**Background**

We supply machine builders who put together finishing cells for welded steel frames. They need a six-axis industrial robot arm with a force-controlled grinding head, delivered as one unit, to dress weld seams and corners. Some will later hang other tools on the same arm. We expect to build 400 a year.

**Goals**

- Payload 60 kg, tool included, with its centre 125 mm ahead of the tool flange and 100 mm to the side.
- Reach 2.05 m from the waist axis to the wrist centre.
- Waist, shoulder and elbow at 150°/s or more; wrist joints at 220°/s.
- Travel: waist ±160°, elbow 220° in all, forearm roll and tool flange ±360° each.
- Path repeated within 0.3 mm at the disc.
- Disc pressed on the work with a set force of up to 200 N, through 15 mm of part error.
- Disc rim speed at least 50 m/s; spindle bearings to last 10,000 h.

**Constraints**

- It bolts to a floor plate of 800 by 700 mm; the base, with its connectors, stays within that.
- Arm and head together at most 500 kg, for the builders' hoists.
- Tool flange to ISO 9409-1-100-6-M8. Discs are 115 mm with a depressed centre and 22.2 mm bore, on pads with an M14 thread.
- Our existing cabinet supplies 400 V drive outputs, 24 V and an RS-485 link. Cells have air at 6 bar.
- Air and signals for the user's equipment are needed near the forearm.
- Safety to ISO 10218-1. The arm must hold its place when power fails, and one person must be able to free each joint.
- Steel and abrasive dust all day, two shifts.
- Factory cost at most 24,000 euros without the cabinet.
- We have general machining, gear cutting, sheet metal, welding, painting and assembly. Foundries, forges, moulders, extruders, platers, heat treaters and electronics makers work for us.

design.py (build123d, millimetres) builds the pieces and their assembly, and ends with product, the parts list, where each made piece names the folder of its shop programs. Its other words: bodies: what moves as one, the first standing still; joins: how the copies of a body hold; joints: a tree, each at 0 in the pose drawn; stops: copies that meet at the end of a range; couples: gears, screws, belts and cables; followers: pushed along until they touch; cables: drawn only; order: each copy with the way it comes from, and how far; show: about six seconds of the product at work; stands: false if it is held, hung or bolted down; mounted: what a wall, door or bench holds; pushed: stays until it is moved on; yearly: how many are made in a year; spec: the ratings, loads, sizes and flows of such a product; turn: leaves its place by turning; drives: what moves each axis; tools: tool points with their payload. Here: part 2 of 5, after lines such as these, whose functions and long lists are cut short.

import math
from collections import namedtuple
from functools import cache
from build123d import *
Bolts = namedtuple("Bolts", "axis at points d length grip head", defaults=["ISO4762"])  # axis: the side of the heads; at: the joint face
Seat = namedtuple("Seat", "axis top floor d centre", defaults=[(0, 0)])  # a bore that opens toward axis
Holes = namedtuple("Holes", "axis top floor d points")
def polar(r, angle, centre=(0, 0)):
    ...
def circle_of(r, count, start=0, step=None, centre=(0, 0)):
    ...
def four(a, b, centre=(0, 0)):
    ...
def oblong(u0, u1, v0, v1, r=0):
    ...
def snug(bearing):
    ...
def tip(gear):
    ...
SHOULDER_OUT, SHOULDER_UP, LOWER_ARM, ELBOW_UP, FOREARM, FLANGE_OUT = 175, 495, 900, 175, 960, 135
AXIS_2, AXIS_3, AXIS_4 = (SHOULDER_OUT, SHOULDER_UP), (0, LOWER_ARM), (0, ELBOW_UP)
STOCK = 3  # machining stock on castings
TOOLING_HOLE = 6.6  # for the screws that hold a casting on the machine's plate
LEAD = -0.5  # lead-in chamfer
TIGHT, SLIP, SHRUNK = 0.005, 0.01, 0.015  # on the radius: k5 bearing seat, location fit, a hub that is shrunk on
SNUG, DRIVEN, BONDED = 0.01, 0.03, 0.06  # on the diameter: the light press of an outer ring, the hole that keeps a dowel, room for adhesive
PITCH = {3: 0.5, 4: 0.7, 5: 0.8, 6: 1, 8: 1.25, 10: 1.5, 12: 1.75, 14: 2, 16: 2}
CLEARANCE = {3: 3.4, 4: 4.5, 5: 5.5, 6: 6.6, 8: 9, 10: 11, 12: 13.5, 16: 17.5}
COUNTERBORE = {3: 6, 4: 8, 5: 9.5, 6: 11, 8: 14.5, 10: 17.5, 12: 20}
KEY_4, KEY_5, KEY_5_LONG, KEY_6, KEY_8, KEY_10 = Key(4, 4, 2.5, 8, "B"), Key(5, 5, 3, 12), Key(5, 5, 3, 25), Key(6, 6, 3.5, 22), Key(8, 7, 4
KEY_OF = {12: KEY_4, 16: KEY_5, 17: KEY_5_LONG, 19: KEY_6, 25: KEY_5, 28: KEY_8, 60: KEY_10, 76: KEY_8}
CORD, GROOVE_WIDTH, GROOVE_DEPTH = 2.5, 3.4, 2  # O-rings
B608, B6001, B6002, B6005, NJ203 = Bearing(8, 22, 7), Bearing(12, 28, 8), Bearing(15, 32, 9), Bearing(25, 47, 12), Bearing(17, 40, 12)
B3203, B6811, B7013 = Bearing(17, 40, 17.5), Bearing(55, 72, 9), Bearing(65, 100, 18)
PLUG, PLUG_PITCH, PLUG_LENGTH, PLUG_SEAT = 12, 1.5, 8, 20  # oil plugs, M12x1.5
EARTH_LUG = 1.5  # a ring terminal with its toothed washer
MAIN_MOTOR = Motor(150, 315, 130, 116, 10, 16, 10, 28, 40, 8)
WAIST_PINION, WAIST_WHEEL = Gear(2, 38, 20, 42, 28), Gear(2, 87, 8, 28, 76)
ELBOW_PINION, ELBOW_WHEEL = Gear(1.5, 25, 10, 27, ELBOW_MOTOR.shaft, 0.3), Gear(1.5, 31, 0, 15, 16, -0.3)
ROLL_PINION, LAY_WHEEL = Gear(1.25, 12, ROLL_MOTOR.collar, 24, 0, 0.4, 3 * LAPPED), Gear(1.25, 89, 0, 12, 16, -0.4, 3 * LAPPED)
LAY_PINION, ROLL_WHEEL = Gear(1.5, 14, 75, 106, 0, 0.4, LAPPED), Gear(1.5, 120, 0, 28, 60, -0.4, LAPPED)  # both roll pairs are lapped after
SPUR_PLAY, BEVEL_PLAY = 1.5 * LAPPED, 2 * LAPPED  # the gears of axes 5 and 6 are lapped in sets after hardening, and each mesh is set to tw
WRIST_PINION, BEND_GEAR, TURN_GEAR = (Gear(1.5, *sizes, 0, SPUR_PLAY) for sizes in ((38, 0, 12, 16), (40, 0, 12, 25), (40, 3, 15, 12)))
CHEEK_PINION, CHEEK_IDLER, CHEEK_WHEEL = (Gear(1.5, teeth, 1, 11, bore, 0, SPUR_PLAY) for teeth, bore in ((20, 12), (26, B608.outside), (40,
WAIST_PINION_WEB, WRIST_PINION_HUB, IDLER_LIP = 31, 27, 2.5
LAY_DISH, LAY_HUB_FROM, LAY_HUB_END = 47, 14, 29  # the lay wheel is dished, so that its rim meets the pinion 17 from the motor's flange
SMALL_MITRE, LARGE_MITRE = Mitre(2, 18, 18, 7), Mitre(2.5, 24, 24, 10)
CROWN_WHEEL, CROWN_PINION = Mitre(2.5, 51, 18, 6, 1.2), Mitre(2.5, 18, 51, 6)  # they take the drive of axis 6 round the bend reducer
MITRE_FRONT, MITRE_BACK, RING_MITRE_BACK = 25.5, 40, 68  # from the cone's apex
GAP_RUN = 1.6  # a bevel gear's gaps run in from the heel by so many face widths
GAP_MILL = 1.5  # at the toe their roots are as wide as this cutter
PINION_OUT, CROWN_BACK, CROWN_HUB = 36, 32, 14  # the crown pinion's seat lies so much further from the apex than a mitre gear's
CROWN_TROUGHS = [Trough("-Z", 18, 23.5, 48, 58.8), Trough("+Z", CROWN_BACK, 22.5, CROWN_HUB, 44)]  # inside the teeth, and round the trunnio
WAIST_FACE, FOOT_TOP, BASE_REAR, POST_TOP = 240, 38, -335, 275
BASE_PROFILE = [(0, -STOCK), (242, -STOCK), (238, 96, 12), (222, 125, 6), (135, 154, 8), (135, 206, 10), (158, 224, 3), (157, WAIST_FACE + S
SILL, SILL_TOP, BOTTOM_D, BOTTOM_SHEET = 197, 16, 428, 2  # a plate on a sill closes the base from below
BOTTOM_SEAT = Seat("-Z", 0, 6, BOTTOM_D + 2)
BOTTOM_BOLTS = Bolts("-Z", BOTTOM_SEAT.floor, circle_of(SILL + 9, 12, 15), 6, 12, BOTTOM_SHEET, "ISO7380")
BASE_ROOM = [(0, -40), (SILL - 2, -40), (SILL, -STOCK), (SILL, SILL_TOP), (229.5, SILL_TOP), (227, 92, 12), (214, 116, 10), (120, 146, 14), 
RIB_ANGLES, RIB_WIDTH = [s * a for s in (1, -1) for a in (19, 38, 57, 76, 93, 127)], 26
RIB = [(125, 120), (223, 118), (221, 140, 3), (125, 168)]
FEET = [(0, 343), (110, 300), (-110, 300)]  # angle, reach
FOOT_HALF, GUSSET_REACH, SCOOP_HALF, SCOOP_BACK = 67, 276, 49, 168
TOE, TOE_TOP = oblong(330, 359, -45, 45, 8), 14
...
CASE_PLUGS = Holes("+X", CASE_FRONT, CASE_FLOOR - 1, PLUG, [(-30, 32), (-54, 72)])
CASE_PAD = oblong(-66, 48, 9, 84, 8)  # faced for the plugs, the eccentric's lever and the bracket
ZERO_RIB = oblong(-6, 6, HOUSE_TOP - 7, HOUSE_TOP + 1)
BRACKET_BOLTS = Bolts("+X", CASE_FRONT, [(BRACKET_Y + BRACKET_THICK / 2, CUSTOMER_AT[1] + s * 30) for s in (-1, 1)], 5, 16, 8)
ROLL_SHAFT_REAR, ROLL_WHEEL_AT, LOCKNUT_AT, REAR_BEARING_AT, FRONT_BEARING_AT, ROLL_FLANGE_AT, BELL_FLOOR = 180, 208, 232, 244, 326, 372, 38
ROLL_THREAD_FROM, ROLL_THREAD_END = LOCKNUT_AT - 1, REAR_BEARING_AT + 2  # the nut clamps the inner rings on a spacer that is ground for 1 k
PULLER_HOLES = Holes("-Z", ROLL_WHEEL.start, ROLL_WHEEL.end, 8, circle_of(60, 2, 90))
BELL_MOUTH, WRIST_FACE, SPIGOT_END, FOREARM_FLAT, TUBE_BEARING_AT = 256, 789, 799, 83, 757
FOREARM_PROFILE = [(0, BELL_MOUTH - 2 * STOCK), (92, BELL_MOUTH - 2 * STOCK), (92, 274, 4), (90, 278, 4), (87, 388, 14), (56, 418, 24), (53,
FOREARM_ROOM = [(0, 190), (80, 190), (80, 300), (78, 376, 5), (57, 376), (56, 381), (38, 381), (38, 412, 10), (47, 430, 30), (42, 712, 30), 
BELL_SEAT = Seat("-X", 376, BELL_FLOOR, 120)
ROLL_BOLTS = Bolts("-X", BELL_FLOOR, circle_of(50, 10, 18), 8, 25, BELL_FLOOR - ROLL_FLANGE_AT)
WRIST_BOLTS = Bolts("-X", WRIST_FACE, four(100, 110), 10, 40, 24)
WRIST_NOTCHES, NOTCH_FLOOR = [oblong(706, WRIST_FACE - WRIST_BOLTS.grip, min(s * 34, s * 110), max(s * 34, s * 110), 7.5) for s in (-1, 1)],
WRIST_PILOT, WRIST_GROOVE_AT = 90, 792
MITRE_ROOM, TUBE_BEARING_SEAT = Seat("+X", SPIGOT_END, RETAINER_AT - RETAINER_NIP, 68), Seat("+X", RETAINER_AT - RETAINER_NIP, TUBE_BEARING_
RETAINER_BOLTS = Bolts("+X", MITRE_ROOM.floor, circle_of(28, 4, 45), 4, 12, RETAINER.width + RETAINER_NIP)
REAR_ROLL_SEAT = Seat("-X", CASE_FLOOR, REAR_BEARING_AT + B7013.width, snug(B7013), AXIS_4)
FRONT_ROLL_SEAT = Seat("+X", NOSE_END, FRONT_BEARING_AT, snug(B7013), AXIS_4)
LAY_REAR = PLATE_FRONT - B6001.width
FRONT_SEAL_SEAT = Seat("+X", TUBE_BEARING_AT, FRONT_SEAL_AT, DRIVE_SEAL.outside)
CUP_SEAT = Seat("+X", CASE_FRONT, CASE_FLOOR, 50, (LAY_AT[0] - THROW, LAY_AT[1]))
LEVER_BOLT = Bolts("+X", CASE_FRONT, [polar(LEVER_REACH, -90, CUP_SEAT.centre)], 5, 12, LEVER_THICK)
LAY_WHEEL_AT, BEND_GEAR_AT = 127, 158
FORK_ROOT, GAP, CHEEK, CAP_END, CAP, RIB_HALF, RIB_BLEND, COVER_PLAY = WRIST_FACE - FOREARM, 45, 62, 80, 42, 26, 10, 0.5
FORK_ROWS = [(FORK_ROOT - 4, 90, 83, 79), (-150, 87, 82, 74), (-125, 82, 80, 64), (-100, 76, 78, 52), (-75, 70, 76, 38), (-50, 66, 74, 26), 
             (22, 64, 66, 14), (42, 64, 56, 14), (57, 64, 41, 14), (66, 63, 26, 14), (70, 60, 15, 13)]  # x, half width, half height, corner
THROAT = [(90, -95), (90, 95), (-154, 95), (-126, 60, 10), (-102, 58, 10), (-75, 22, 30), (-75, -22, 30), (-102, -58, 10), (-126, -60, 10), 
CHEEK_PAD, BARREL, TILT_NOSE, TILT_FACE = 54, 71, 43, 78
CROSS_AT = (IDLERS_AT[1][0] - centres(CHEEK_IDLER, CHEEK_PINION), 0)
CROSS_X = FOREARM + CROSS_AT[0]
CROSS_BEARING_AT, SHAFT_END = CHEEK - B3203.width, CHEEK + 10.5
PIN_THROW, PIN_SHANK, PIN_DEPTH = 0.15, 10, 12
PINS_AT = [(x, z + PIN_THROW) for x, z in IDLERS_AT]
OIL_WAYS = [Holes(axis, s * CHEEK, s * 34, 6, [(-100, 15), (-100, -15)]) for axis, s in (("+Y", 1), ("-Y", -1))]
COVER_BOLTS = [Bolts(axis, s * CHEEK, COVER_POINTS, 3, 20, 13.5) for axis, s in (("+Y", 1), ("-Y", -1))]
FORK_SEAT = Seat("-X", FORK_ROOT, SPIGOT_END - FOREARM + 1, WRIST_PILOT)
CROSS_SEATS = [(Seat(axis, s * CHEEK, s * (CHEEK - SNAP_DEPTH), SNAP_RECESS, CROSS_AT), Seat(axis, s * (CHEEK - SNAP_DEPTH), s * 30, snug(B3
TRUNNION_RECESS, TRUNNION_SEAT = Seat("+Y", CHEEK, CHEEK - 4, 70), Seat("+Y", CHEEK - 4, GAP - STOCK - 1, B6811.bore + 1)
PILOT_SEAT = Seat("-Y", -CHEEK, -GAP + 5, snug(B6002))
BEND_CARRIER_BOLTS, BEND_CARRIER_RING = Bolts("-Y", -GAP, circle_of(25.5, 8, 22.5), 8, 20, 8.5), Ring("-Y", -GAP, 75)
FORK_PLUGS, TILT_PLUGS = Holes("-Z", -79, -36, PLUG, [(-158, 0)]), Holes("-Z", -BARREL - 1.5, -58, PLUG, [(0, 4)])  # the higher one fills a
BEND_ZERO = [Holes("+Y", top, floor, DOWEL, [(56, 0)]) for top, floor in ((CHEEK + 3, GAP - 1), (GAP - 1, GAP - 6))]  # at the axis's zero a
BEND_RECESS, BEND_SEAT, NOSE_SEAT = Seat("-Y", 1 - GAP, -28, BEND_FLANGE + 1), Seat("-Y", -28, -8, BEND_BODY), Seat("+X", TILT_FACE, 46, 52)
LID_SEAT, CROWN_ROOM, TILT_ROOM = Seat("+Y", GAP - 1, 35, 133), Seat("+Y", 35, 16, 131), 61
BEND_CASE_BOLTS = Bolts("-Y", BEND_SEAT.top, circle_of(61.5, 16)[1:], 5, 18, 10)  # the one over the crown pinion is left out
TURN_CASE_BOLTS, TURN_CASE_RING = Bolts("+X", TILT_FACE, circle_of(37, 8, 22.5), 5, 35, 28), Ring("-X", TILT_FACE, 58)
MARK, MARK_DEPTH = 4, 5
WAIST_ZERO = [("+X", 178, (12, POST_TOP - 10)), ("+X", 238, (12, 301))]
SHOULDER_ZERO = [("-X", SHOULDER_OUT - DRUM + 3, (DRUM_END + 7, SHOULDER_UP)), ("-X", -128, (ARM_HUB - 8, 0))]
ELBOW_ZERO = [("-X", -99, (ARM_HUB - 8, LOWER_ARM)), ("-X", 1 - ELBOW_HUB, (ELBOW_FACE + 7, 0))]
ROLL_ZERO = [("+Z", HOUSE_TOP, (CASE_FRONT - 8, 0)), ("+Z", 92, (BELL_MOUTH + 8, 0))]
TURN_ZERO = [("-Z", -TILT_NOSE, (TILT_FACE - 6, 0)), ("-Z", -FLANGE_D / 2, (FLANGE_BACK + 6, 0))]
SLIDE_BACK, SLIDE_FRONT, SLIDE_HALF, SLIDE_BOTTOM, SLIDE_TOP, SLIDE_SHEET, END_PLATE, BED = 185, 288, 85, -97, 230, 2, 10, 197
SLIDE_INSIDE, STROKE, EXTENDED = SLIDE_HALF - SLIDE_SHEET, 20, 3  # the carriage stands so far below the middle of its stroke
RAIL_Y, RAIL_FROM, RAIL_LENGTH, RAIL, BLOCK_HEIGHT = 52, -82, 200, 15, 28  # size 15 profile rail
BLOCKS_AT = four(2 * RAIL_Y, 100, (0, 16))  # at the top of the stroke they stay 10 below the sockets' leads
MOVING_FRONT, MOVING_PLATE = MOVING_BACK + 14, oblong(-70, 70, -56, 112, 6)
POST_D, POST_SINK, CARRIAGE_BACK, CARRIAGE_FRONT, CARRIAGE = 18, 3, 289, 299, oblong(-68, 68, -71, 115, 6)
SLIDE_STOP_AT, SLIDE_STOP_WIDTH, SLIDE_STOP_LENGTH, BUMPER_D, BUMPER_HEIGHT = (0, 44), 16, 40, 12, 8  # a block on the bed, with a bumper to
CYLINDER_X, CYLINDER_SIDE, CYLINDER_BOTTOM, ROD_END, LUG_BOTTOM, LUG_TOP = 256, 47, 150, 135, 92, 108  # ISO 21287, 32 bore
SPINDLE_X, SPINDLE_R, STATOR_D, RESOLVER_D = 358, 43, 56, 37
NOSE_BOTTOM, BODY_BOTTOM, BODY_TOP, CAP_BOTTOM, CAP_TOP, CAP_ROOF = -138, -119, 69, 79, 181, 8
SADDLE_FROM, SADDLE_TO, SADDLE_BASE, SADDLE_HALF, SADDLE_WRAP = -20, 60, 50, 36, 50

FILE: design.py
BRACKET_FOOT_BOLTS = Bolts("-X", CARRIAGE_FRONT, four(64, 56, (0, (SADDLE_FROM + SADDLE_TO) / 2)), 6, 16, 3.5)
NOSE_BOLTS = Bolts("-Z", BODY_BOTTOM, circle_of(35, 4, 45), 4, 20, 11)
TAIL_BOLTS = Bolts("+Z", BODY_TOP, circle_of(33.5, 4, 45), 4, 16, 7)
CAP_BOLTS = Bolts("+Z", CAP_BOTTOM + 4, circle_of(33.5, 2, 0), 4, 100, 93.5)
CAP_SOCKETS, LEAD_HOLE = circle_of(20, 3, 30), [(0, 23)]
AIR_WAYS, AIR_BORE, AIR_HOLE = circle_of(35, 2, 90), 8, 6  # cooling air, from the cap down the body's wall and out at the nose
SPINDLE_EARTH_BOLT = Bolts("+Z", BODY_TOP, circle_of(33.5, 1, 202.5), 4, 25, CAP_BOLTS.at - BODY_TOP + EARTH_LUG)  # through the tail into a bare thread in the body
SADDLE_X, SADDLE_Y = polar(SPINDLE_R, 180 - SADDLE_WRAP, (SPINDLE_X, 0))
SADDLE = [(CARRIAGE_FRONT, -SADDLE_BASE), (SADDLE_X, -SADDLE_HALF), (SADDLE_X, -SADDLE_Y), (SPINDLE_X - SPINDLE_R / polar(1, SADDLE_WRAP)[0], 0, SPINDLE_R), (SADDLE_X, SADDLE_Y), (SADDLE_X, SADDLE_HALF), (CARRIAGE_FRONT, SADDLE_BASE)]
BED_PLATE = oblong(-SLIDE_INSIDE, SLIDE_INSIDE, SLIDE_BOTTOM + END_PLATE, SLIDE_TOP - END_PLATE)
END_OUTLINE = [(x, y, 2.5 * (x > SLIDE_BACK)) for x, y, _ in oblong(SLIDE_BACK, SLIDE_FRONT - SLIDE_SHEET, -SLIDE_INSIDE, SLIDE_INSIDE)]
LUG = [(MOVING_FRONT, -20), (CYLINDER_X + 12, -20, 6), (CYLINDER_X + 12, 20, 6), (MOVING_FRONT, 20)]
STOP_SLOT = [(y, z - EXTENDED, 4.5) for y, z in four(SLIDE_STOP_WIDTH + 6, SLIDE_STOP_LENGTH + 2 * BUMPER_HEIGHT + STROKE, SLIDE_STOP_AT)]
POST_SLOTS = [[(y, z + EXTENDED, 10) for y, z in four(20, 22 + STROKE, at)] for at in BLOCKS_AT]
POST_SEATS = [Seat("+X", MOVING_FRONT, MOVING_FRONT - POST_SINK, POST_D + 0.2, at) for at in BLOCKS_AT]
RAIL_GROOVES = [(BED + 9, s * RAIL / 2) for s in (-1, 1)]
ROD_THREAD = Bolts("-Z", ROD_END, [(CYLINDER_X, 0)], 8, 10, 0)

# ---------------------------------------------------------------- workpiece
WORK_AT, WORK_ANGLE, WORK_LONG, WORK_SHORT, WORK_TUBE, WORK_WALL, WORK_SHEET_AT = (-56, -1412), -2, 432, 368, 90, 3, 85


# ================================================================ features
DIRECTIONS = {"X": ((1, 0, 0), (0, 1, 0), (0, 0, 1)), "Y": ((0, 1, 0), (1, 0, 0), (0, 0, 1)), "Z": ((0, 0, 1), (1, 0, 0), (0, 1, 0))}
CUT = Mode.SUBTRACT


def sign(axis):
    return -1 if axis[0] == "-" else 1


def spot(axis, along, at=(0, 0)):
    a, u, v = map(Vector, DIRECTIONS[axis[-1]])
    return a * along + u * at[0] + v * at[1]


def facing(axis, along, at=(0, 0), phase=0):
    """The place of a round piece whose z points along axis, turned by phase."""
    return Location(Plane(spot(axis, along, at), x_dir=spot(axis, 0, polar(1, phase)), z_dir=spot(axis, sign(axis))))


def across(axis, along):
    u, v = spot(axis, 0, (1, 0)), spot(axis, 0, (0, 1))
    return Plane(spot(axis, along), x_dir=u, z_dir=u.cross(v))


def segments(outline):
    """The lines (start, None, end) and arcs (start, middle, end) of an outline."""
    corners = []
    for before, corner, after in zip([outline[-1], *outline], outline, [*outline[1:], outline[0]]):
        p, r = complex(*corner[:2]), corner[2] if len(corner) > 2 else 0
        a, b = ((complex(*q[:2]) - p) / abs(complex(*q[:2]) - p) for q in (before, after))
        half = math.acos(max(-1, min(1, (a / b).real))) / 2
        if r > 0 and abs(a + b) > 1e-6:
            leg = r / math.tan(half)
            corners.append((p + a * leg, p + (a + b) / abs(a + b) * (r / math.sin(half) - r), p + b * leg))
        else:
            corners.append((p - a * min(r, 0), None, p - b * min(r, 0)))
    runs = [run for corner, following in zip(corners, [*corners[1:], corners[0]]) for run in (corner, (corner[2], None, following[0]))]
    return [tuple(None if p is None else (p.real, p.imag) for p in run) for run in runs if abs(run[2] - run[0]) > 1e-6]


def grown(outline, by):
    """The outline, which runs counterclockwise, moved outward."""
    moved = []
    for before, corner, after in zip([outline[-1], *outline], outline, [*outline[1:], outline[0]]):
        p, r = complex(*corner[:2]), corner[2] if len(corner) > 2 else 0
        a, b = (d / abs(d) for d in (p - complex(*before[:2]), complex(*after[:2]) - p))
        p += -1j * (a + b) * by / (1 + (b / a).real)
        moved.append((p.real, p.imag, r and max(r + math.copysign(1, (b / a).imag) * by, 0.5)))
    return moved


def sketch(outline, plane):
    with BuildSketch(plane) as drawn:
        with BuildLine():
            for start, middle, end in segments(outline):
                ThreePointArc(start, middle, end) if middle else Line(start, end)
        make_face()
    return drawn.sketch


def turned(profile, axis="Z", centre=(0, 0), mode=Mode.ADD):
    origin, along, out = spot(axis, 0, centre), spot(axis, 1), spot(axis, 0, (-1, 0))
    revolve(sketch(profile, Plane(origin, x_dir=out, z_dir=out.cross(along))), Axis(origin, along), mode=mode)


def prism(outline, axis, start, end, mode=Mode.ADD):
    extrude(sketch(outline, across(axis, start)), abs(end - start), dir=spot(axis, math.copysign(1, end - start)), mode=mode)


def lofted(axis, rows, ruled=True, mode=Mode.ADD):
    loft([sketch(outline, across(axis, along)).face() for along, outline in rows], ruled=ruled, mode=mode)


def drafted(outline, axis, parting, *ends, mode=Mode.ADD):
    """An outline drawn from the parting to each end with 1.5 degrees of draft."""
    lofted(axis, [(at, grown(outline, -abs(at - parting) * math.tan(math.radians(1.5)))) for at in sorted((parting, *ends))], mode=mode)


def roofed(axis, at, pull, start=-400, end=400):
    """Gives a flat face one degree of draft to each side of the parting."""
    side, fall = sign(axis), 200 * math.tan(math.radians(1))
    roof = [(at, 0), (at - side * fall, 200), (at + side * 30, 200), (at + side * 30, -200), (at - side * fall, -200)]
    prism([p[::1 if axis[1] < pull else -1] for p in roof], next(a for a in "XYZ" if a not in axis + pull), start, end, CUT)


def rounds(axis, start, end, d, points=((0, 0),), mode=Mode.ADD):
    with BuildSketch(across(axis, start)) as drawn:
        with Locations(*points):
            Circle(d / 2)
    extrude(drawn.sketch, abs(end - start), dir=spot(axis, math.copysign(1, end - start)), mode=mode)


def bosses(axis, root, top, d, points):
    """Cast bosses, d across at the top."""
    for at in points:
        turned([(0, root), (d / 2 + 1, root), (d / 2, top, 2), (0, top)], axis, at)


def drilled(axis, top, floor, d, points=((0, 0),)):
    rounds(axis, top, floor, d, points, CUT)


def bored(seat, lead=-LEAD):
    s, r = sign(seat.axis), seat.d / 2
    mouth = [(r, seat.top - s * lead), (r + lead, seat.top)] if lead else [(r, seat.top)]
    turned([(0, seat.floor), (r, seat.floor), *mouth, (0, seat.top)], seat.axis, seat.centre, CUT)


def troughed(trough):
    turned(oblong(trough.inner, trough.outer, trough.floor, trough.top), trough.axis, trough.centre, CUT)


def faced(axis, at, outline=oblong(-1200, 1200, -1200, 1200), height=20):
    prism(outline, axis, at, at + sign(axis) * height, CUT)


def thread_depth(bolts):
    return math.ceil(bolts.length - bolts.grip + 1.5 * PITCH[bolts.d])


def drill_depth(bolts):
    return thread_depth(bolts) + math.ceil(1.5 * PITCH[bolts.d] + 0.1)


def tapped(bolts, through=0):
    s = sign(bolts.axis)
    drilled(bolts.axis, bolts.at, bolts.at - s * (through or thread_depth(bolts)), bolts.d, bolts.points)
    if not through:
        drilled(bolts.axis, bolts.at, bolts.at - s * drill_depth(bolts), round(bolts.d - PITCH[bolts.d] + 0.001, 1), bolts.points)


def cleared(bolts, sink=0):
    """Clearance holes, counterbored as far as sink above the heads' seats."""
    s = sign(bolts.axis)
    drilled(bolts.axis, bolts.at, bolts.at + s * bolts.grip, CLEARANCE[bolts.d], bolts.points)
    if sink:
        drilled(bolts.axis, bolts.at + s * bolts.grip, bolts.at + s * (bolts.grip + sink), COUNTERBORE[bolts.d], bolts.points)


def mark_hole(axis, face, at):
    return Holes(axis, face + sign(axis), face - sign(axis) * MARK_DEPTH, MARK, [at])


def marked(*marks):
    for mark in marks:
        drilled(*mark_hole(*mark))


def grooved(ring, centre=(0, 0)):
    r = (ring.bore + CORD - GROOVE_WIDTH) / 2
    turned(oblong(r, r + GROOVE_WIDTH, ring.at - sign(ring.axis) * GROOVE_DEPTH, ring.at), ring.axis, centre, CUT)


def hexagon(flats, start, end, mode=Mode.ADD):
    prism(circle_of(flats / math.sqrt(3), 6), "Z", start, end, mode)


def dowel_slot(located_at, at):
    angle, width = math.degrees(math.atan2(at[1] - located_at[1], at[0] - located_at[0])), DOWEL + 2 * SLIP
    return [(*polar(v, angle + 90, polar(u, angle, at)), width / 2) for u, v in four(DOWEL_SLOT, width)]


def key_outline(key, middle):
    half = (key.length + key.width * (key.form == "B")) / 2
    return oblong(-key.width / 2, key.width / 2, middle - half, middle + half, key.width / 2)


def keyseat(d, middle):
    prism(key_outline(KEY_OF[d], middle), "X", d / 2 - KEY_OF[d].depth, d / 2 + 1, CUT)


def keyed(d, middle):
    """The key that comes in the shaft of a motor or reducer."""
    key = KEY_OF[d]
    prism(key_outline(key, middle), "X", d / 2 - key.depth, d / 2 - key.depth + key.height)


def keyway_top(d):
    return d / 2 - KEY_OF[d].depth + KEY_OF[d].height + 0.3


def keyway(d, start, end):
    prism(oblong(0, keyway_top(d), -KEY_OF[d].width / 2, KEY_OF[d].width / 2), "Z", start, end, CUT)


def half_tooth(module, teeth, shift, r, backlash):
    """Half the angle, in radians, that a 20 degree involute tooth fills at radius r."""
    pressure, pitch_r = math.radians(20), module * teeth / 2
    there = math.acos(min(1, pitch_r * math.cos(pressure) / r))
    return (module * (math.pi / 2 + 2 * shift * math.tan(pressure)) - backlash) / (2 * pitch_r) + math.tan(pressure) - pressure - math.tan(there) + there


def hobbed(gear):
    """Cuts the gaps of a spur gear; a tooth points along +x."""
    root, over = tip(gear) - 2.25 * gear.module, tip(gear) + 0.1
    foot = max(root, gear.module * gear.teeth / 2 * math.cos(math.radians(20)))
    flank = [(r, 180 / gear.teeth - math.degrees(half_tooth(gear.module, gear.teeth, gear.shift, r, gear.backlash))) for r in (root, *[foot + f * (over - foot) for f in (0, 0.1, 0.3, 0.6, 1)])]
    with BuildSketch() as gap:
        with BuildLine():
            left, right = ([polar(r, s * a) for r, a in flank] for s in (1, -1))
            for side in (left, right):
                Spline(*side[1:])
                if foot > root:
                    Line(*side[:2])
            Line(left[0], right[0])
            Polyline(left[-1], (over + 1, 0), right[-1])
        make_face()
    with BuildSketch(Plane.XY.offset(gear.start)) as gaps:
        with PolarLocations(0, gear.teeth, 180 / gear.teeth):
            add(gap.sketch)
    extrude(gaps.sketch, gear.end - gear.start, dir=(0, 0, 1), mode=CUT)


def pitch_cone(mitre):
    """The sine and cosine of its angle, and its length."""
    slant = math.hypot(mitre.teeth, mitre.mate)
    return mitre.teeth / slant, mitre.mate / slant, mitre.module * slant / 2


def on_back_cone(mitre, height, scale=1):
    """(radius, distance from the apex) at a height over the pitch cone."""
    sine, cosine, length = pitch_cone(mitre)
    return scale * (length * sine + height * cosine), scale * (length * cosine - height * sine)


def toe_scale(mitre, faces=1):
    return 1 - faces * mitre.face / pitch_cone(mitre)[2]


def mitre_flank(mitre):
    """One flank of the gap about +x, from root to tip on the back cone; its lines run to the apex."""
    cosine, front, points = pitch_cone(mitre)[1], on_back_cone(mitre, mitre.module, toe_scale(mitre))[1], []
    virtual = mitre.teeth / cosine
    for height in (-mitre.root, -0.55, -0.15, 0.25, 0.65, 1.1):
        r, z = on_back_cone(mitre, height * mitre.module)
        half = half_tooth(mitre.module, virtual, 0, mitre.module * (virtual / 2 + height), BEVEL_PLAY)
        x, y = polar(r, 180 / mitre.teeth - math.degrees(half) / cosine)
        points.append((x, max(y, GAP_MILL / 2 * z / front), z))
    return points


def mitred(mitre):
    flank, (sine, cosine, length) = mitre_flank(mitre), pitch_cone(mitre)
    ridge_r, ridge_z = on_back_cone(mitre, 1.5 * mitre.module)
    corners = [*map(Vector, flank), Vector(ridge_r, 0, ridge_z), *[Vector(x, -y, z) for x, y, z in flank[::-1]]]
    section = [p * (length / (p.X * sine + p.Z * cosine)) for p in corners]
    with BuildPart() as gap:
        loft([Face(Wire.make_polygon([p * scale for p in section])) for scale in (toe_scale(mitre, GAP_RUN), 1.05)], ruled=True)
    with PolarLocations(0, mitre.teeth):
        add(gap.part, mode=CUT)


# ================================================================ castings: the outside, the cored room, then the machined piece
@cache
def foot(reach):
    """A foot along +x with its two gussets, before the scoop between them."""
    with BuildPart() as part:
        drafted([(200, -FOOT_HALF), (reach, -FOOT_HALF, 8), (reach, FOOT_HALF, 8), (200, FOOT_HALF)], "Z", -STOCK, FOOT_TOP)
        lofted("Z", [(FOOT_TOP - 6, oblong(190, GUSSET_REACH + 4, 2 - FOOT_HALF, FOOT_HALF - 2, 4)), (128, oblong(190, 216, 5 - FOOT_HALF, FOOT_HALF - 5, 4))])
    return part.part


@cache
def scoop(wall):
    with BuildPart() as part:
        plan = [(SCOOP_BACK, -SCOOP_HALF, 44), (360, -SCOOP_HALF), (360, SCOOP_HALF), (SCOOP_BACK, SCOOP_HALF, 44)]
        lofted("Z", [(FOOT_TOP - 2 * wall, grown(plan, wall)), (180, grown(plan, wall + 5))])
    return part.part


@cache
def base_outside():
    with BuildPart() as rib:
        lofted("Z", [(110, oblong(120, 230, -RIB_WIDTH / 2 - 1, RIB_WIDTH / 2 + 1)), (175, oblong(120, 230, 1 - RIB_WIDTH / 2, RIB_WIDTH / 2 - 1))])
        prism(RIB, "Y", -RIB_WIDTH, RIB_WIDTH, Mode.INTERSECT)
    with BuildPart() as part:
        turned(BASE_PROFILE)
        add([Rot(0, 0, angle) * rib.part for angle in RIB_ANGLES])
        add([Rot(0, 0, angle) * foot(reach) for angle, reach in FEET])
        drafted(TOE, "Z", -STOCK, TOE_TOP)
        add([Rot(0, 0, angle) * scoop(0) for angle, _ in FEET], mode=CUT)
        lofted("Z", [(z, [(x, y, 20 if x == rear else 4) for x, y, _ in oblong(rear, front, -half, half)]) for z, rear, front, half in BOX_ROWS])  # connector housing
        drafted(oblong(-190, -110, -70, 70, 10), "Z", 120, 200)
        drafted(oblong(125, 182, -26, 26, 6), "Z", FOOT_TOP + 110, WAIST_FACE - 1)  # calibration post
        drafted(oblong(161, 179, -23, 23, 4), "Z", 220, POST_TOP)
        drafted(oblong(-STOP_X - 28, -STOP_X + 28, -STOP_Y - 12, -STOP_Y + 12, 6), "Z", 200, POST_TOP)  # waist stop
        lofted("Z", [(z, oblong(-STOP_X - x, -STOP_X + x, -STOP_Y - y, -STOP_Y + y, 3)) for z, x, y in STOP_GUSSET])
    return part.part


def panel_outline(side, lap=0):
    return oblong(side * PANEL_Y - PANEL_WIDTH / 2 + lap, side * PANEL_Y + PANEL_WIDTH / 2 - lap, PANEL_Z - PANEL_HEIGHT / 2 + lap, PANEL_Z + PANEL_HEIGHT / 2 - lap, 6)


@cache
def base_room():
    with BuildPart() as part:
        rear = BASE_REAR + BOX_WALL + 2
        lofted("Z", [(z, oblong(rear, front - BOX_WALL, BOX_WALL - half, half - BOX_WALL, 12)) for z, (_, _, front, half) in zip((BOX_WALL, 170, 195), BOX_ROWS)])
        drilled("Z", 0, SILL_TOP, BOTTOM_SEAT.d + BOX_WALL)
        turned(BASE_ROOM)
        prism(oblong(-200, -100, -58, 58, 8), "Z", 100, 189)
        add([Rot(0, 0, angle) * scoop(11) for angle, _ in FEET], mode=CUT)
        for side in (1, -1):
            prism(panel_outline(side, PANEL_LAP), "X", BASE_REAR - 20, rear + 5)
    return part.part


def make_base():
    with BuildPart() as part:
        add(base_outside())
        add(base_room(), mode=CUT)
        faced("-Z", 0)
        faced("-X", BASE_REAR)
        drilled("+Z", WAIST_FACE, WAIST_FACE + 10, WAIST_FACING)
        bored(WAIST_SEAT)
        bored(BOTTOM_SEAT, 0)
        tapped(WAIST_CASE_BOLTS)
        tapped(BOTTOM_BOLTS)
        tapped(PANEL_BOLTS, BOX_WALL + 2)
        tapped(EARTH_BOLT, BOX_WALL)
        drilled(*FLOOR_HOLES)
        marked(WAIST_ZERO[0])
        r, floor = SLEEVE_SEATS.d / 2, SLEEVE_SEATS.floor
        for at in SLEEVE_SEATS.points:
            turned([(0, 0), (r, 0), (r, floor), (0, floor + 0.6 * r)], centre=at, mode=CUT)
    return part.part


def pedestal_plan(front, right, left):
    return [(60, -right, 14), (front - 2, -right, 22), (front + 1, 0), (front - 2, left, 14), (160, left + 3, 14), (49, 30, 14), (48, 0)]


def motor_pad(by=0):
    x, half = WAIST_MOTOR_AT[0], MAIN_MOTOR.side / 2 + 2
    return grown([(x - half, -half, 14), (x + half, -half, 14), (x + half + 2, 0), (x + half, half, 14), (x - half, half, 14), (x - half - 2, 0)], by)

@cache
def frame_outside():
    with BuildPart() as pedestal:
        lofted("Z", [(z, pedestal_plan(*sizes)) for z, *sizes in PEDESTAL_ROWS], ruled=False)
        turned([(0, -10), (CRADLE - 2, -10), (CRADLE + 3, 130), (0, 130)], "Y", AXIS_2, CUT)
        roofed("-Z", PEDESTAL_ROWS[0][0] + 0.5, "Y")
        lofted("Y", [(y, [(0, 280), (146 + abs(y) / 40, 280), (133 + abs(y) / 40, FRAME_UNDER + 4 + abs(y) / 40), (0, FRAME_UNDER + 4 + abs(y) / 40)]) for y in (-140, 0, 140)], mode=CUT)
    with BuildPart() as pad:
        prism(motor_pad(), "Z", FRAME_UNDER, WAIST_MOTOR_FACE + STOCK + 1)
        roofed("-Z", FRAME_UNDER + 1, "Y")
        roofed("+Z", WAIST_MOTOR_FACE + STOCK, "Y")
    with BuildPart() as part:
        turned(FRAME_PLATE)
        roofed("-Z", FRAME_UNDER - STOCK - 1, "Y")
        turned(DRUM_PROFILE, "Y", AXIS_2)
        add([pedestal.part, pad.part])
        drafted(FRAME_WEB, "Y", WEB_BACK, -92)
        drafted(DRUM_PAD, "Y", 0, -98, 8)
        bosses("Y", 2, DRUM_BOSSES.at, 20, DRUM_BOSSES.points)
        bosses("Y", MAIN_MOTOR.side / 2, WAIST_PLUGS.top, 22, WAIST_PLUGS.points)
        for lug in STOP_LUGS:
            drafted(lug, "Y", LUG_BACK, LUG_END)
    return part.part


@cache
def frame_rooms():
    with BuildPart() as drum:
        turned(DRUM_ROOM, "Y", AXIS_2)
    with BuildPart() as gears:
        turned([(0, 270), (88, 270), (87.5, WAIST_GEAR_ROOF, 2), (40, WAIST_GEAR_ROOF), (37, WAIST_GEAR_ROOF - STOCK), (25, WAIST_GEAR_ROOF - STOCK), (25, 380), (0, 380)])
        turned([(0, 317), (58, 317, 8), (61, 400), (0, 400)], centre=WAIST_MOTOR_AT)
    with BuildPart() as hollow:
        prism([(146, 260), (222, 260), (220, 314, 6), (194, 319, 6), (192, 338, 10), (146, 336, 10)], "Y", -68, 82)
    return drum.part, gears.part, hollow.part


def make_turning_frame():
    with BuildPart() as part:
        add(frame_outside())
        add(frame_rooms(), mode=CUT)
        drilled("-Z", 285, FRAME_UNDER, UNDER_FACING)
        drilled("-Z", WAIST_GEAR_ROOF - 5, WAIST_GEAR_ROOF, TUBE_FACING)
        faced("+Z", WAIST_MOTOR_FACE, motor_pad(0.5), STOCK + 1)
        drilled("+Y", 0, STOCK + 1, MOTOR_FACING, [AXIS_2])
        faced("-Y", DRUM_END)
        for seat in (WAIST_CARRIER_SEAT, TUBE_SEAT, WAIST_MOTOR_SEAT, SHOULDER_MOTOR_SEAT, SHOULDER_RECESS, SHOULDER_SEAT):
            bored(seat)
        prism(STOP_POCKET, "X", STOP_FLOOR, STOP_EYE.top, CUT)
        bored(STOP_EYE, 0)
        bored(WAIST_GEAR_ROOM, 0)
        bored(PIVOT_SEAT)
        for bolts in (WAIST_CARRIER_BOLTS, WAIST_MOTOR_BOLTS, SHOULDER_MOTOR_BOLTS, SHOULDER_CASE_BOLTS, STOP_BOLT, DRUM_BOSSES):
            tapped(bolts)
        drilled(*SHOULDER_PLUGS)
        drilled(*WAIST_PLUGS)
        marked(WAIST_ZERO[1], SHOULDER_ZERO[0])
    return part.part


def arm_section(half, outer, wall=0):
    corners = [(5 - half, outer, 14), (half - 5, outer, 14), (half + 6, ARM_RIDGE), (half, ARM_INNER, 14), (-half, ARM_INNER, 14), (-half - 6, ARM_RIDGE)]
    return grown(corners, -wall)


@cache
def arm_outside():
    with BuildPart() as part:
        lofted("Z", [(z, arm_section(half, outer)) for z, half, outer in ARM_ROWS], ruled=False)
        turned(LOWER_HUB, "Y")
        turned(UPPER_HUB, "Y", AXIS_3)
        for seat in (LOWER_HUB_SEAT, UPPER_HUB_SEAT):
            turned([(0, ARM_FACE + STOCK), (seat.d / 2 - STOCK - 1, ARM_FACE + STOCK, 3), (seat.d / 2 - STOCK, ARM_HUB + STOCK), (0, ARM_HUB + STOCK)], "Y", seat.centre, CUT)
        turned([(0, ARM_GATE), (17, ARM_GATE), (20, ARM_GATE + 14), (0, ARM_GATE + 14)], centre=(0, ARM_RIDGE))  # pad for the gate
        drafted(oblong(-64, 64, 162, 210, 16), "Y", ARM_INNER - 4, ARM_HUB + STOCK)
        drafted(ARM_LUG, "Y", ARM_INNER - 3, ARM_LUG_TOP)
        (low, z), (high, _) = ARM_PAD.points
        lofted("X", [(66, oblong(low - 24, high + 24, z - 24, z + 24, 14)), (ARM_PAD.at, oblong(low - 14, high + 14, z - 14, z + 14, 8))])
    return part.part


@cache
def arm_room():
    with BuildPart() as part:
        lofted("Z", [(z, arm_section(half, outer, ARM_WALL)) for z, half, outer in ARM_ROWS], ruled=False)
        prism([(-30, 30), (30, 30), (110, 170), (80, 770), (25, 875), (-25, 875), (-80, 770), (-110, 170)], "Y", -300, -100, Mode.INTERSECT)
        for seat, well in ((LOWER_HUB_SEAT, LOWER_WELL), (UPPER_HUB_SEAT, UPPER_WELL)):
            drilled("Y", ARM_HUB, ARM_WEB - STOCK, seat.d + 22, [seat.centre])
            turned([(0, ARM_WEB - STOCK), (well - 1, ARM_WEB - STOCK), (well, ARM_OUTER - STOCK), (well - 3, ARM_OUTER - 50), (0, ARM_OUTER - 50)], "Y", seat.centre)
        drilled("Y", ARM_HUB, ARM_FACE - 2, 26, SHOULDER_DAMPER_BOLTS.points)
        turned([(0, -170), (HARNESS_HOLE / 2, -170), (HARNESS_HOLE / 2, ARM_INNER), (HARNESS_HOLE / 2 - 2, -110), (0, -110)], "Y", ARM_OUTLET)
    return part.part


def make_lower_arm():
    with BuildPart() as part:
        add(arm_outside())
        add(arm_room(), mode=CUT)
        for seat, well in ((LOWER_HUB_SEAT, LOWER_WELL), (UPPER_HUB_SEAT, UPPER_WELL)):
            drilled("+Y", ARM_HUB, ARM_HUB + 5, seat.d + HUB_FACING, [seat.centre])
            bored(seat)
            drilled("-Y", ARM_OUTER, ARM_OUTER - 20, 2 * (well + WELL_LAP + 5), [seat.centre])
            drilled("-Y", ARM_WEB, ARM_WEB - 5, 2 * (well - 2), [seat.centre])
        drilled("+Y", ARM_HUB, ARM_HUB + 5, DAMPER_D + 2, SHOULDER_DAMPER_BOLTS.points)
        cleared(SHOULDER_CARRIER_BOLTS)
        cleared(ELBOW_CARRIER_BOLTS)
        for bolts in (LOWER_COVER_BOLTS, UPPER_COVER_BOLTS, SHOULDER_DAMPER_BOLTS):
            tapped(bolts)
        tapped(ARM_PAD)
        drilled("Y", ARM_HUB, ARM_BACK, TOOLING_HOLE, ARM_TOOLING)
        marked(SHOULDER_ZERO[1], ELBOW_ZERO[0])
    return part.part


@cache
def housing_outside():
    with BuildPart() as part:
        drafted(HOUSE_SIDE, "Y", 0, -HOUSE_HALF, HOUSE_HALF)
        fillet([e for e in part.edges() if abs(e.center().Y) > HOUSE_HALF - 1 and e.center().Z > HOUSE_TOP - 20], 12)
        step = [(x, y, HOUSE_TOP + z) for (x, y), z in zip(TOP_SCOOP, (-10, -19, -6))]
        extrude(Face(Wire.make_polygon(step)), 30, dir=(-0.6, -0.3, 1), mode=CUT)
        turned([(0, HOUSE_TOP - 16), (13, HOUSE_TOP - 16), (9, HOUSE_TOP + 3, 3), (0, HOUSE_TOP + 3)], centre=TOP_BOSS)
        drafted(grown(MOTOR_BOX, 2), "Y", 0, -54, HOOD_FACE + STOCK)
        turned([(0, ELBOW_FACE - STOCK), (ELBOW_HUB - 1, ELBOW_FACE - STOCK), (ELBOW_HUB + 1, 0), (ELBOW_HUB - 2, 18, 10), (0, 18)], "Y")
        for at in ELBOW_DAMPER_BOLTS.points:
            turned([(0, -104), (24, -104), (22.5, ELBOW_DAMPER_BOLTS.at - STOCK), (0, ELBOW_DAMPER_BOLTS.at - STOCK)], "Y", at)
        drafted(DAMPER_RIB, "Y", -104, DAMPER_RIB_TOP)
        turned([(0, 100), (16, 100), (13, HOOD_FACE + STOCK), (0, HOOD_FACE + STOCK)], "Y", *LIFTING_HOLE.points)
        drafted(OUTLET_PAD, "Y", -104, OUTLET_FACE - STOCK)
    return part.part


@cache
def housing_room():
    inside, bulkhead = HOUSE_HALF - HOUSE_WALL, LEDGE - BULKHEAD
    with BuildPart() as part:
        prism([(HOUSE_REAR + 14, 80, 6), (bulkhead, 80, 6), (bulkhead, 263, 6), (-42, 256, 6), (HOUSE_REAR + 14, 249, 6)], "Y", -inside, 72)  # wrist motors
        prism(oblong(HOUSE_REAR + 14, bulkhead, 80, 242, 6), "Y", 0, inside)
        rounds("Y", ELBOW_MOTOR_FACE + STOCK, 9, 2 * (ELBOW_HUB - 10))
        drilled("Y", -HOUSE_HALF, ELBOW_MOTOR_FACE + STOCK, 2 * ELBOW_HUB - 4)
        prism(REAR_WINDOW, "X", HOUSE_REAR - 20, HOUSE_REAR + 20)
        prism(ELBOW_MOTOR_ROOM, "Y", ELBOW_MOTOR_FACE - 2, HOOD_FACE + 20)  # elbow motor
        prism(oblong(-56, -20, 2, 52, 10), "Y", inside - 10, HOOD_FACE + 20)  # its leads
        prism(ELBOW_MOTOR_PAD, "Y", ELBOW_MOTOR_FACE - 2, ELBOW_MOTOR_FACE + STOCK, CUT)
        prism([(-29, -71, 8), (160, -81, 8), (175, -22, 8), (175, -5, 6), (bulkhead, -5, 6), (bulkhead, 90), (-64, 90), (-66, 20, 8)], "Y", ELBOW_MOTOR_FACE + STOCK, inside - 3)
        prism(grown(PLATE_POCKET, 2), "X", LEDGE + STOCK, HOUSE_FRONT + 20)  # gears
        prism(MOTOR_WAY, "X", HOUSE_REAR, LEDGE + 8)
        turned([(0, ELBOW_FACE - 40), (84, ELBOW_FACE - 40), (87, ELBOW_FACE - STOCK), (86, -62, 6), (60, -54, 6), (0, -54)], "Y")  # elbow reducer
        rounds("Y", -60, -30, 60, [ELBOW_MOTOR_AT])
    return part.part


def make_elbow_housing():
    with BuildPart() as inlet:
        rounds(*HARNESS_INLET)
    with BuildPart() as part:
        add(housing_outside())
        add(housing_room(), mode=CUT)
        faced("+X", HOUSE_FRONT)
        faced("-X", HOUSE_REAR, REAR_FACING)
        faced("+Y", HOOD_FACE)
        drilled("-Y", ELBOW_DAMPER_BOLTS.at, DAMPER_RIB_TOP, DAMPER_D + 1, ELBOW_DAMPER_BOLTS.points)
        drilled("-Y", ELBOW_FACE, ELBOW_FACE - 5, 2 * ELBOW_HUB + 2)
        faced("-Y", OUTLET_FACE, grown(OUTLET_PAD, 4))
        faced("+X", LEDGE, PLATE_POCKET, STOCK + 1)
        faced("+Y", ELBOW_MOTOR_FACE, ELBOW_MOTOR_PAD, STOCK + 1)
        bored(ELBOW_SEAT)
        bored(ELBOW_MOTOR_SEAT)
        for bolts in (ELBOW_CASE_BOLTS, ELBOW_MOTOR_BOLTS, CASE_BOLTS, PLATE_BOLTS, REAR_BOLTS, HOOD_BOLTS, ELBOW_DAMPER_BOLTS, OUTLET_BOLTS, LIFTING_HOLE, TOP_HOLE, RIM_BOLTS):
            tapped(bolts)
        drilled("+X", LEDGE, LEDGE - DOWEL_DEPTH, DOWEL - DRIVEN, PLATE_DOWELS)
        drilled("+X", HOUSE_FRONT, HOUSE_FRONT - GUIDE_SUNK - 0.5, DOWEL - DRIVEN, CASE_DOWELS)
        tapped(EQUIPMENT_BOLTS, HOUSE_WALL)
        cleared(JUNCTION_BOLTS)
        marked(ELBOW_ZERO[1])
        add(Rot(0, INLET_TURN, 0) * inlet.part, mode=CUT)
        for holes in (OUTLET_HOLE, ROOM_PLUGS, *ELBOW_PLUGS):
            drilled(*holes)
    return part.part


@cache
def gear_case_outside():
    with BuildPart() as part:
        lofted("X", [(HOUSE_FRONT - STOCK, CASE_OUTLINE), (CASE_FRONT, [(y, z, 30 if z > ELBOW_UP else r) for y, z, r in grown(CASE_OUTLINE, -2.5)])])
        turned([(0, CASE_FRONT), (NOSE + 6, CASE_FRONT), (NOSE + 2, CASE_FRONT + 10, 10), (NOSE - 2, NOSE_END + STOCK), (0, NOSE_END + STOCK)], "X", AXIS_4)
        drafted(CASE_PAD, "X", CASE_FRONT, CASE_FRONT + STOCK)
        drafted(ZERO_RIB, "X", HOUSE_FRONT - STOCK, CASE_FRONT)
    return part.part


@cache
def gear_case_room():
    with BuildPart() as part:
        drafted(grown(CASE_ROOM, 0.5), "X", HOUSE_FRONT - STOCK, HOUSE_FRONT - 30, CASE_FLOOR)
        turned([(0, CASE_FLOOR), (46, CASE_FLOOR), (46, 272, 3), (55, 280, 6), (54, 310, 6), (46, 318, 3), (46, NOSE_END + STOCK), (44, 395), (0, 395)], "X", AXIS_4)
    return part.part


def make_gear_case():
    with BuildPart() as part:
        add(gear_case_outside())
        add(gear_case_room(), mode=CUT)
        faced("-X", HOUSE_FRONT)
        faced("+X", NOSE_END)
        faced("+X", CASE_FRONT, grown(CASE_PAD, 1))
        for seat in (REAR_ROLL_SEAT, FRONT_ROLL_SEAT, CUP_SEAT):
            bored(seat)
        for notch in CASE_NOTCHES:
            faced("+X", HOUSE_FRONT + CASE_BOLTS.grip, notch, 40)
        cleared(CASE_BOLTS)
        tapped(BRACKET_BOLTS)
        tapped(LEVER_BOLT)
        drilled("-X", HOUSE_FRONT, HOUSE_FRONT + GUIDE_PROUD + 1, DOWEL, CASE_DOWELS[:1])
        prism(dowel_slot(*CASE_DOWELS), "X", HOUSE_FRONT, HOUSE_FRONT + GUIDE_PROUD + 1, CUT)
        drilled(*CASE_PLUGS)
        marked(ROLL_ZERO[0])
    return part.part


@cache
def forearm_outside():
    with BuildPart() as part:
        turned(FOREARM_PROFILE, "X")
        roofed("-X", BELL_MOUTH - STOCK - 1, "Z")
        roofed("+X", SPIGOT_END + STOCK, "Z")
        for axis in ("+Z", "-Z"):
            faced(axis, sign(axis) * FOREARM_FLAT, oblong(700, 820, -100, 100))
    return part.part


@cache
def forearm_room():
    with BuildPart() as part:
        turned(FOREARM_ROOM, "X")
    return part.part


def make_forearm():
    spigot = easy(WRIST_PILOT) / 2
    with BuildPart() as part:
        add(forearm_outside())
        add(forearm_room(), mode=CUT)
        faced("-X", BELL_MOUTH)
        turned([(0, SPIGOT_END), (spigot, SPIGOT_END, LEAD), (spigot, WRIST_FACE), (95, WRIST_FACE), (95, 820), (0, 820)], "X", mode=CUT)
        turned(oblong(spigot - GROOVE_DEPTH, spigot + 1, WRIST_GROOVE_AT, WRIST_GROOVE_AT + GROOVE_WIDTH), "X", mode=CUT)
        bored(MITRE_ROOM, 0)
        bored(TUBE_BEARING_SEAT)
        bored(FRONT_SEAL_SEAT)
        bored(BELL_SEAT)
        tapped(ROLL_BOLTS)
        tapped(RETAINER_BOLTS)
        for notch in WRIST_NOTCHES:
            for axis in ("+Z", "-Z"):
                faced(axis, sign(axis) * NOTCH_FLOOR, notch, 50)
        cleared(WRIST_BOLTS)
        marked(ROLL_ZERO[1])
    return part.part


@cache
def fork_outside():
    with BuildPart() as part:
        lofted("X", [(x, [(1.5 - y, -z, r - 1), (y - 1.5, -z, r - 1), (y, 0), (y - 1.5, z, r - 1), (1.5 - y, z, r - 1), (-y, 0)]) for x, y, z, r in FORK_ROWS], ruled=False)
        roofed("-X", FORK_ROOT - STOCK, "Z")
        roofed("+X", FORK_ROWS[-1][0] - 0.2, "Z")
    return part.part


@cache
def fork_rooms():
    with BuildPart() as throat:
        prism(THROAT, "Y", -GAP - 1.5, GAP + 1.5)
        for s in (-1, 1):
            turned([(0, s * (GAP - STOCK)), (CHEEK_PAD - 4, s * (GAP - STOCK)), (CHEEK_PAD + 1, s * (GAP + 2)), (0, s * (GAP + 2))], "Y", mode=CUT)
    with BuildPart() as gears:
        turned([(0, FORK_ROOT - 90), (41, FORK_ROOT - 90), (41, -154), (44.5, -146, 8), (44.5, -100, 8), (24, -84, 8), (0, -84)], "X")
    return throat.part, gears.part


def keyhole(play=0):
    """The outline of a wrist cover: a round cap and the rib over the gear train."""
    neck = 180 - math.degrees(math.asin((RIB_HALF + RIB_BLEND) / (CAP + RIB_BLEND)))
    corner, end = (CAP - polar(RIB_HALF, neck)[1]) / polar(1, neck)[0], CROSS_AT[0] - RIB_HALF
    cap = [(*p, CAP) for p in circle_of(CAP / polar(1, neck / 3)[0], 3, -2 * neck / 3, 2 * neck / 3)]
    return grown([*cap, (corner, RIB_HALF, RIB_BLEND), (end, RIB_HALF, RIB_HALF), (end, -RIB_HALF, RIB_HALF), (corner, -RIB_HALF, RIB_BLEND)], play)


def make_wrist_fork():
    with BuildPart() as part:
        add(fork_outside())
        add(fork_rooms(), mode=CUT)
        faced("-X", FORK_ROOT)
        drilled("Y", -GAP, GAP, 2 * CHEEK_PAD + 2)
        for bolts in COVER_BOLTS:
            faced(bolts.axis, bolts.at, keyhole(COVER_PLAY), 40)
            tapped(bolts)
            drilled(bolts.axis, bolts.at, bolts.at - sign(bolts.axis) * PIN_DEPTH, PIN_SHANK, PINS_AT)
        for seat in (FORK_SEAT, *CROSS_SEATS[0], *CROSS_SEATS[1], TRUNNION_RECESS, TRUNNION_SEAT, PILOT_SEAT):
            bored(seat)
        tapped(WRIST_BOLTS._replace(at=FORK_ROOT))
        cleared(BEND_CARRIER_BOLTS, 10)
        for holes in (FORK_PLUGS, *OIL_WAYS):
            drilled(*holes)
        drilled("-Z", FORK_PLUGS.top, FORK_PLUGS.top - 10, PLUG_SEAT, FORK_PLUGS.points)
        drilled(*BEND_ZERO[0])
    return part.part


@cache
def tilt_outside():
    side = GAP - 1 + STOCK
    with BuildPart() as part:
        turned([(0, -side), (BARREL, -side), (BARREL + 1.5, 0), (BARREL, side), (0, side)], "Y")
        rounds("X", 20, TILT_FACE + STOCK + 1, 2 * TILT_NOSE)
        roofed("+X", TILT_FACE + STOCK, "Y")
    return part.part

@cache
def tilt_room():
    side, recess, shelf, lid = GAP - 1 + STOCK, BEND_RECESS.d / 2 - STOCK, BEND_SEAT.d / 2 - STOCK, CROWN_ROOM.d / 2 - STOCK
    with BuildPart() as part:
        turned([(0, -75), (recess - 2, -75), (recess, -side), (recess - 0.5, BEND_SEAT.top - STOCK, 3), (shelf, BEND_SEAT.top - STOCK), (shelf, BEND_SEAT.floor - 4), (TILT_ROOM, BEND_SEAT.floor - 2, 3),
                (TILT_ROOM, CROWN_ROOM.floor), (lid, side), (lid - 2, 75), (0, 75)], "Y")
        rounds("X", 20, TILT_FACE + 30, NOSE_SEAT.d - 2 * STOCK)
    return part.part


def make_tilt_housing():
    with BuildPart() as part:
        add(tilt_outside())
        add(tilt_room(), mode=CUT)
        for seat in (BEND_RECESS, LID_SEAT, NOSE_SEAT):
            faced(seat.axis, seat.top)
            bored(seat)
        bored(BEND_SEAT)
        bored(CROWN_ROOM, 0)
        tapped(BEND_CASE_BOLTS)
        tapped(TURN_CASE_BOLTS)
        drilled(*TILT_PLUGS)
        marked(TURN_ZERO[0])
    return part.part


@cache
def rear_cover_outside():
    with BuildPart() as part:
        crown = [(STOCK, 0, 16), (-5, 1.2, 16), (-11, 4, 20), (-16, 14, 30), (-REAR_CROWN, 34, 40)]  # x from the joint, inset, corner
        lofted("X", [(HOUSE_REAR + x, [(y, z, r) for y, z, _ in grown(REAR_COVER, -inset)]) for x, inset, r in crown], ruled=False)
    return part.part


@cache
def rear_cover_room():
    with BuildPart() as part:
        lofted("X", [(HOUSE_REAR + 25, grown(REAR_HOLLOW, -1)), (HOUSE_REAR + STOCK, REAR_HOLLOW), (HOUSE_REAR - 12, [(y, z, 30) for y, z, _ in grown(REAR_HOLLOW, -4)])])
    return part.part


def make_rear_cover():
    with BuildPart() as part:
        add(rear_cover_outside())
        add(rear_cover_room(), mode=CUT)
        faced("+X", HOUSE_REAR)
        cleared(REAR_BOLTS, 20)
    return part.part


def hood_outline(y):
    f = (y - HOOD_FACE) / (HOOD_END - HOOD_FACE)
    return [tuple(a + f * (b - a) for a, b in zip(root, end)) for root, end in zip(HOOD_ROOT, HOOD_TIP)]


def scallops(wall):
    """The recesses in the motor cover's sides in which its screws stand."""
    for at, angle in zip(HOOD_BOLTS.points, HOOD_SCALLOPS):
        notch = [(*polar(-14, angle, at), 8), polar(60, angle - 43, at), polar(60, angle + 43, at)]
        lofted("Y", [(HOOD_FACE + HOOD_BOLTS.grip - 8 * wall, grown(notch, wall)), (HOOD_END + 1, grown(notch, wall + 2))], mode=CUT)


@cache
def motor_cover_outside():
    with BuildPart() as part:
        lofted("Y", [(y, grown(hood_outline(y), -inset)) for y, inset in ((HOOD_FACE - STOCK, 0), (HOOD_END - 2, 0), (HOOD_END, 2))])
        scallops(0)
    return part.part


@cache
def motor_cover_room():
    mouth, roof = (grown(hood_outline(y), -HOOD_WALL) for y in (HOOD_FACE - STOCK, HOOD_END - HOOD_WALL))
    with BuildPart() as part:
        lofted("Y", [(HOOD_FACE - 25, grown(mouth, -1)), (HOOD_FACE - STOCK, mouth), (HOOD_END - HOOD_WALL, roof)])
        scallops(HOOD_WALL)
    return part.part


def make_elbow_motor_cover():
    with BuildPart() as part:
        add(motor_cover_outside())
        add(motor_cover_room(), mode=CUT)
        faced("-Y", HOOD_FACE)
        cleared(HOOD_BOLTS)
    return part.part


# ================================================================ gears and shafts
def blank(gear, before=(), after=(), bore=None, under=0):
    """The profile of a gear blank: hubs before and after the rim are (radius, end), from the rim outward."""
    profile = [(tip(gear), gear.start), (tip(gear), gear.end)]
    for r, z in before:
        profile = [(r, z), (r, profile[0][1]), *profile]
    for r, z in after:
        profile += [(r, profile[-1][1]), (r, z)]
    return profile + (bore or [(gear.bore / 2 - under, z, LEAD) for _, z in (profile[-1], profile[0])])


BLANKS = {
    WAIST_PINION: blank(WAIST_PINION, [(24, 0)], bore=[(19, WAIST_PINION.end, LEAD), (19, WAIST_PINION_WEB), (14, WAIST_PINION_WEB, LEAD), (14, 0, LEAD)]),
    WAIST_WHEEL: blank(WAIST_WHEEL, [(48, 0)]),
    ELBOW_PINION: blank(ELBOW_PINION, [(16, 0)]),
    ELBOW_WHEEL: blank(ELBOW_WHEEL),
    LAY_WHEEL: blank(LAY_WHEEL, after=[(52.5, LAY_HUB_FROM + 5), (14, LAY_HUB_END)], bore=[*[(LAY_WHEEL.bore / 2, z, LEAD) for z in (LAY_HUB_END, LAY_HUB_FROM)], (LAY_DISH, LAY_HUB_FROM), (LAY_DISH, 0, LEAD)]),
    ROLL_WHEEL: blank(ROLL_WHEEL, bore=[(45, ROLL_WHEEL.end, LEAD), (45, ROLL_THREAD_FROM - ROLL_WHEEL_AT), *[(ROLL_WHEEL.bore / 2 - SHRUNK, z, LEAD) for z in (ROLL_THREAD_FROM - ROLL_WHEEL_AT, 0)]]),
    WRIST_PINION: blank(WRIST_PINION, after=[(14, WRIST_PINION_HUB)]),
    BEND_GEAR: blank(BEND_GEAR, after=[(19, ROLL_SHAFT_REAR - BEND_GEAR_AT - 1), (16, ROLL_SHAFT_REAR - BEND_GEAR_AT)], under=TIGHT),
    TURN_GEAR: blank(TURN_GEAR, [(9, 0)]),
    CHEEK_PINION: blank(CHEEK_PINION, [(11, 0)]),
    CHEEK_WHEEL: blank(CHEEK_WHEEL, [(11, 0)]),
    CHEEK_IDLER: blank(CHEEK_IDLER, bore=[(snug(B608) / 2, CHEEK_IDLER.end, LEAD), (snug(B608) / 2, IDLER_LIP), (9.5, IDLER_LIP), (9.5, CHEEK_IDLER.start)]),
}


def spur(gear):
    with BuildPart() as part:
        turned(BLANKS[gear])
        hobbed(gear)
        if gear.bore in KEY_OF:
            keyway(gear.bore, 0, max(z for _, z, *_ in BLANKS[gear]))
    return part.part


def make_waist_pinion():
    return spur(WAIST_PINION)


def make_waist_wheel():
    return spur(WAIST_WHEEL)


def make_elbow_pinion():
    return spur(ELBOW_PINION)


def make_elbow_wheel():
    return spur(ELBOW_WHEEL)


def make_lay_wheel():
    return spur(LAY_WHEEL)


def make_roll_wheel():
    with BuildPart() as part:
        add(spur(ROLL_WHEEL))
        drilled(*PULLER_HOLES)
    return part.part


def make_wrist_pinion():
    return spur(WRIST_PINION)


def make_bend_gear():
    return spur(BEND_GEAR)


def make_turn_gear():
    return spur(TURN_GEAR)


def make_cheek_pinion():
    return spur(CHEEK_PINION)


def make_cheek_idler():
    return spur(CHEEK_IDLER)


def make_cheek_wheel():
    return spur(CHEEK_WHEEL)


def mitre_blank(mitre, hub, bore):
    """From the toe over the tip cone and back cone; z is the distance from the apex."""
    heel, back = on_back_cone(mitre, mitre.module), on_back_cone(mitre, -2.5 * mitre.module)
    toe = on_back_cone(mitre, mitre.module, toe_scale(mitre))
    return [(bore[-1][0], toe[1]), toe, heel, back, (hub[0][0], back[1]), *hub, *bore]


MITRE_BORE = [(6, MITRE_BACK, LEAD), (6, MITRE_FRONT)]
SMALL_HUB, SUNK_BORE = [(12.5, MITRE_BACK - 1), (9, MITRE_BACK - 1), (9, MITRE_BACK)], [*MITRE_BORE, (8.5, MITRE_FRONT)]
SMALL_MITRE_BLANK = mitre_blank(SMALL_MITRE, SMALL_HUB, SUNK_BORE)
CROWN_PINION_BLANK = mitre_blank(CROWN_PINION, *[[(r, z + PINION_OUT, *corner) for r, z, *corner in line] for line in (SMALL_HUB, SUNK_BORE)])
CROWN_WHEEL_BLANK = mitre_blank(CROWN_WHEEL, [(60, CROWN_BACK, LEAD), (CROWN_HUB, CROWN_BACK), (CROWN_HUB, MITRE_BACK, LEAD)], SUNK_BORE)
LARGE_MITRE_BLANK = mitre_blank(LARGE_MITRE, [(14, MITRE_BACK, LEAD)], [*MITRE_BORE, (20, MITRE_FRONT)])
RING_MITRE_BLANK = mitre_blank(LARGE_MITRE, [(20, RING_MITRE_BACK - 1), (16, RING_MITRE_BACK - 1), (16, RING_MITRE_BACK)],
                               [(12.5 - TIGHT, RING_MITRE_BACK, LEAD), (12.5 - TIGHT, MITRE_BACK + B6001.width), (snug(B6001) / 2, MITRE_BACK + B6001.width),
                                (snug(B6001) / 2, MITRE_FRONT, LEAD), (20, MITRE_FRONT)])


def bevel(mitre, profile, bore, back, troughs=()):
    with BuildPart() as part:
        turned(profile)
        for trough in troughs:
            troughed(trough)
        mitred(mitre)
        keyway(bore, MITRE_FRONT, back)
    return part.part


def make_small_mitre_gear():
    return bevel(SMALL_MITRE, SMALL_MITRE_BLANK, 12, MITRE_BACK)


def make_large_mitre_gear():
    return bevel(LARGE_MITRE, LARGE_MITRE_BLANK, 12, MITRE_BACK)


def make_ring_mitre_gear():
    return bevel(LARGE_MITRE, RING_MITRE_BLANK, 25, RING_MITRE_BACK)


def make_crown_wheel():
    return bevel(CROWN_WHEEL, CROWN_WHEEL_BLANK, 12, MITRE_BACK, CROWN_TROUGHS)


def make_crown_pinion():
    return bevel(CROWN_PINION, CROWN_PINION_BLANK, 12, MITRE_BACK + PINION_OUT)


def stepped(start, steps, bore=()):
    """The profile of a shaft: steps are (diameter, end); bore runs back from the far end."""
    profile = []
    for d, end in steps:
        profile += [(d / 2, profile[-1][1] if profile else start), (d / 2, end)]
    return [(*profile[0], LEAD), *profile[1:-1], (*profile[-1], LEAD), *(bore or [(0, profile[-1][1]), (0, start)])]


def led_in(profile, seal, at, under, run):
    """A cone at the shoulder of a seal's track, ISO 6194; it starts so much under the track's diameter."""
    k, cone = [p[:2] for p in profile].index((seal.bore / 2, at)), [((seal.bore - under) / 2, at), (seal.bore / 2, at + run)]
    return [*profile[:k], *cone[::1 if run > 0 else -1], *profile[k + 1:]]


def tight(d):
    return d + 2 * TIGHT


def easy(d):
    return d - 2 * SLIP * (1 if d < 90 else 4)


Shaft = namedtuple("Shaft", "profile keys taps centres tracks", defaults=[(), (), (), ()])  # keys: (diameter, middle); taps: the screws in its ends; centres: (side, end); tracks of seals: (diameter, start)
INNER_END, LAY_FROM = MITRE_FRONT + 0.5, LAY_WHEEL_AT - LAY_REAR
GEAR_SEAT = easy(12)  # the wrist's gears slide on cold: retaining compound carries the reversing torque, and key and end screw back it up
INNER_SHOULDER = CROSS_X - MITRE_BACK - B6001.width
OUTER_SCREW, INNER_SCREW = Bolts("+Z", SHAFT_END, [(0, 0)], 4, 10, 1.7), Bolts("-Z", INNER_END, [(0, 0)], 4, 10, 1.7)
OUTER_KEY, MITRE_KEY = SHAFT_END - KEY_4.length / 2, (INNER_END + MITRE_BACK) / 2
ROLL_SHOULDER, TUBE_SHOULDER, TUBE_END = FRONT_BEARING_AT + B7013.width, ROLL_SHAFT_REAR + B6005.width, INNER_SHOULDER - 1
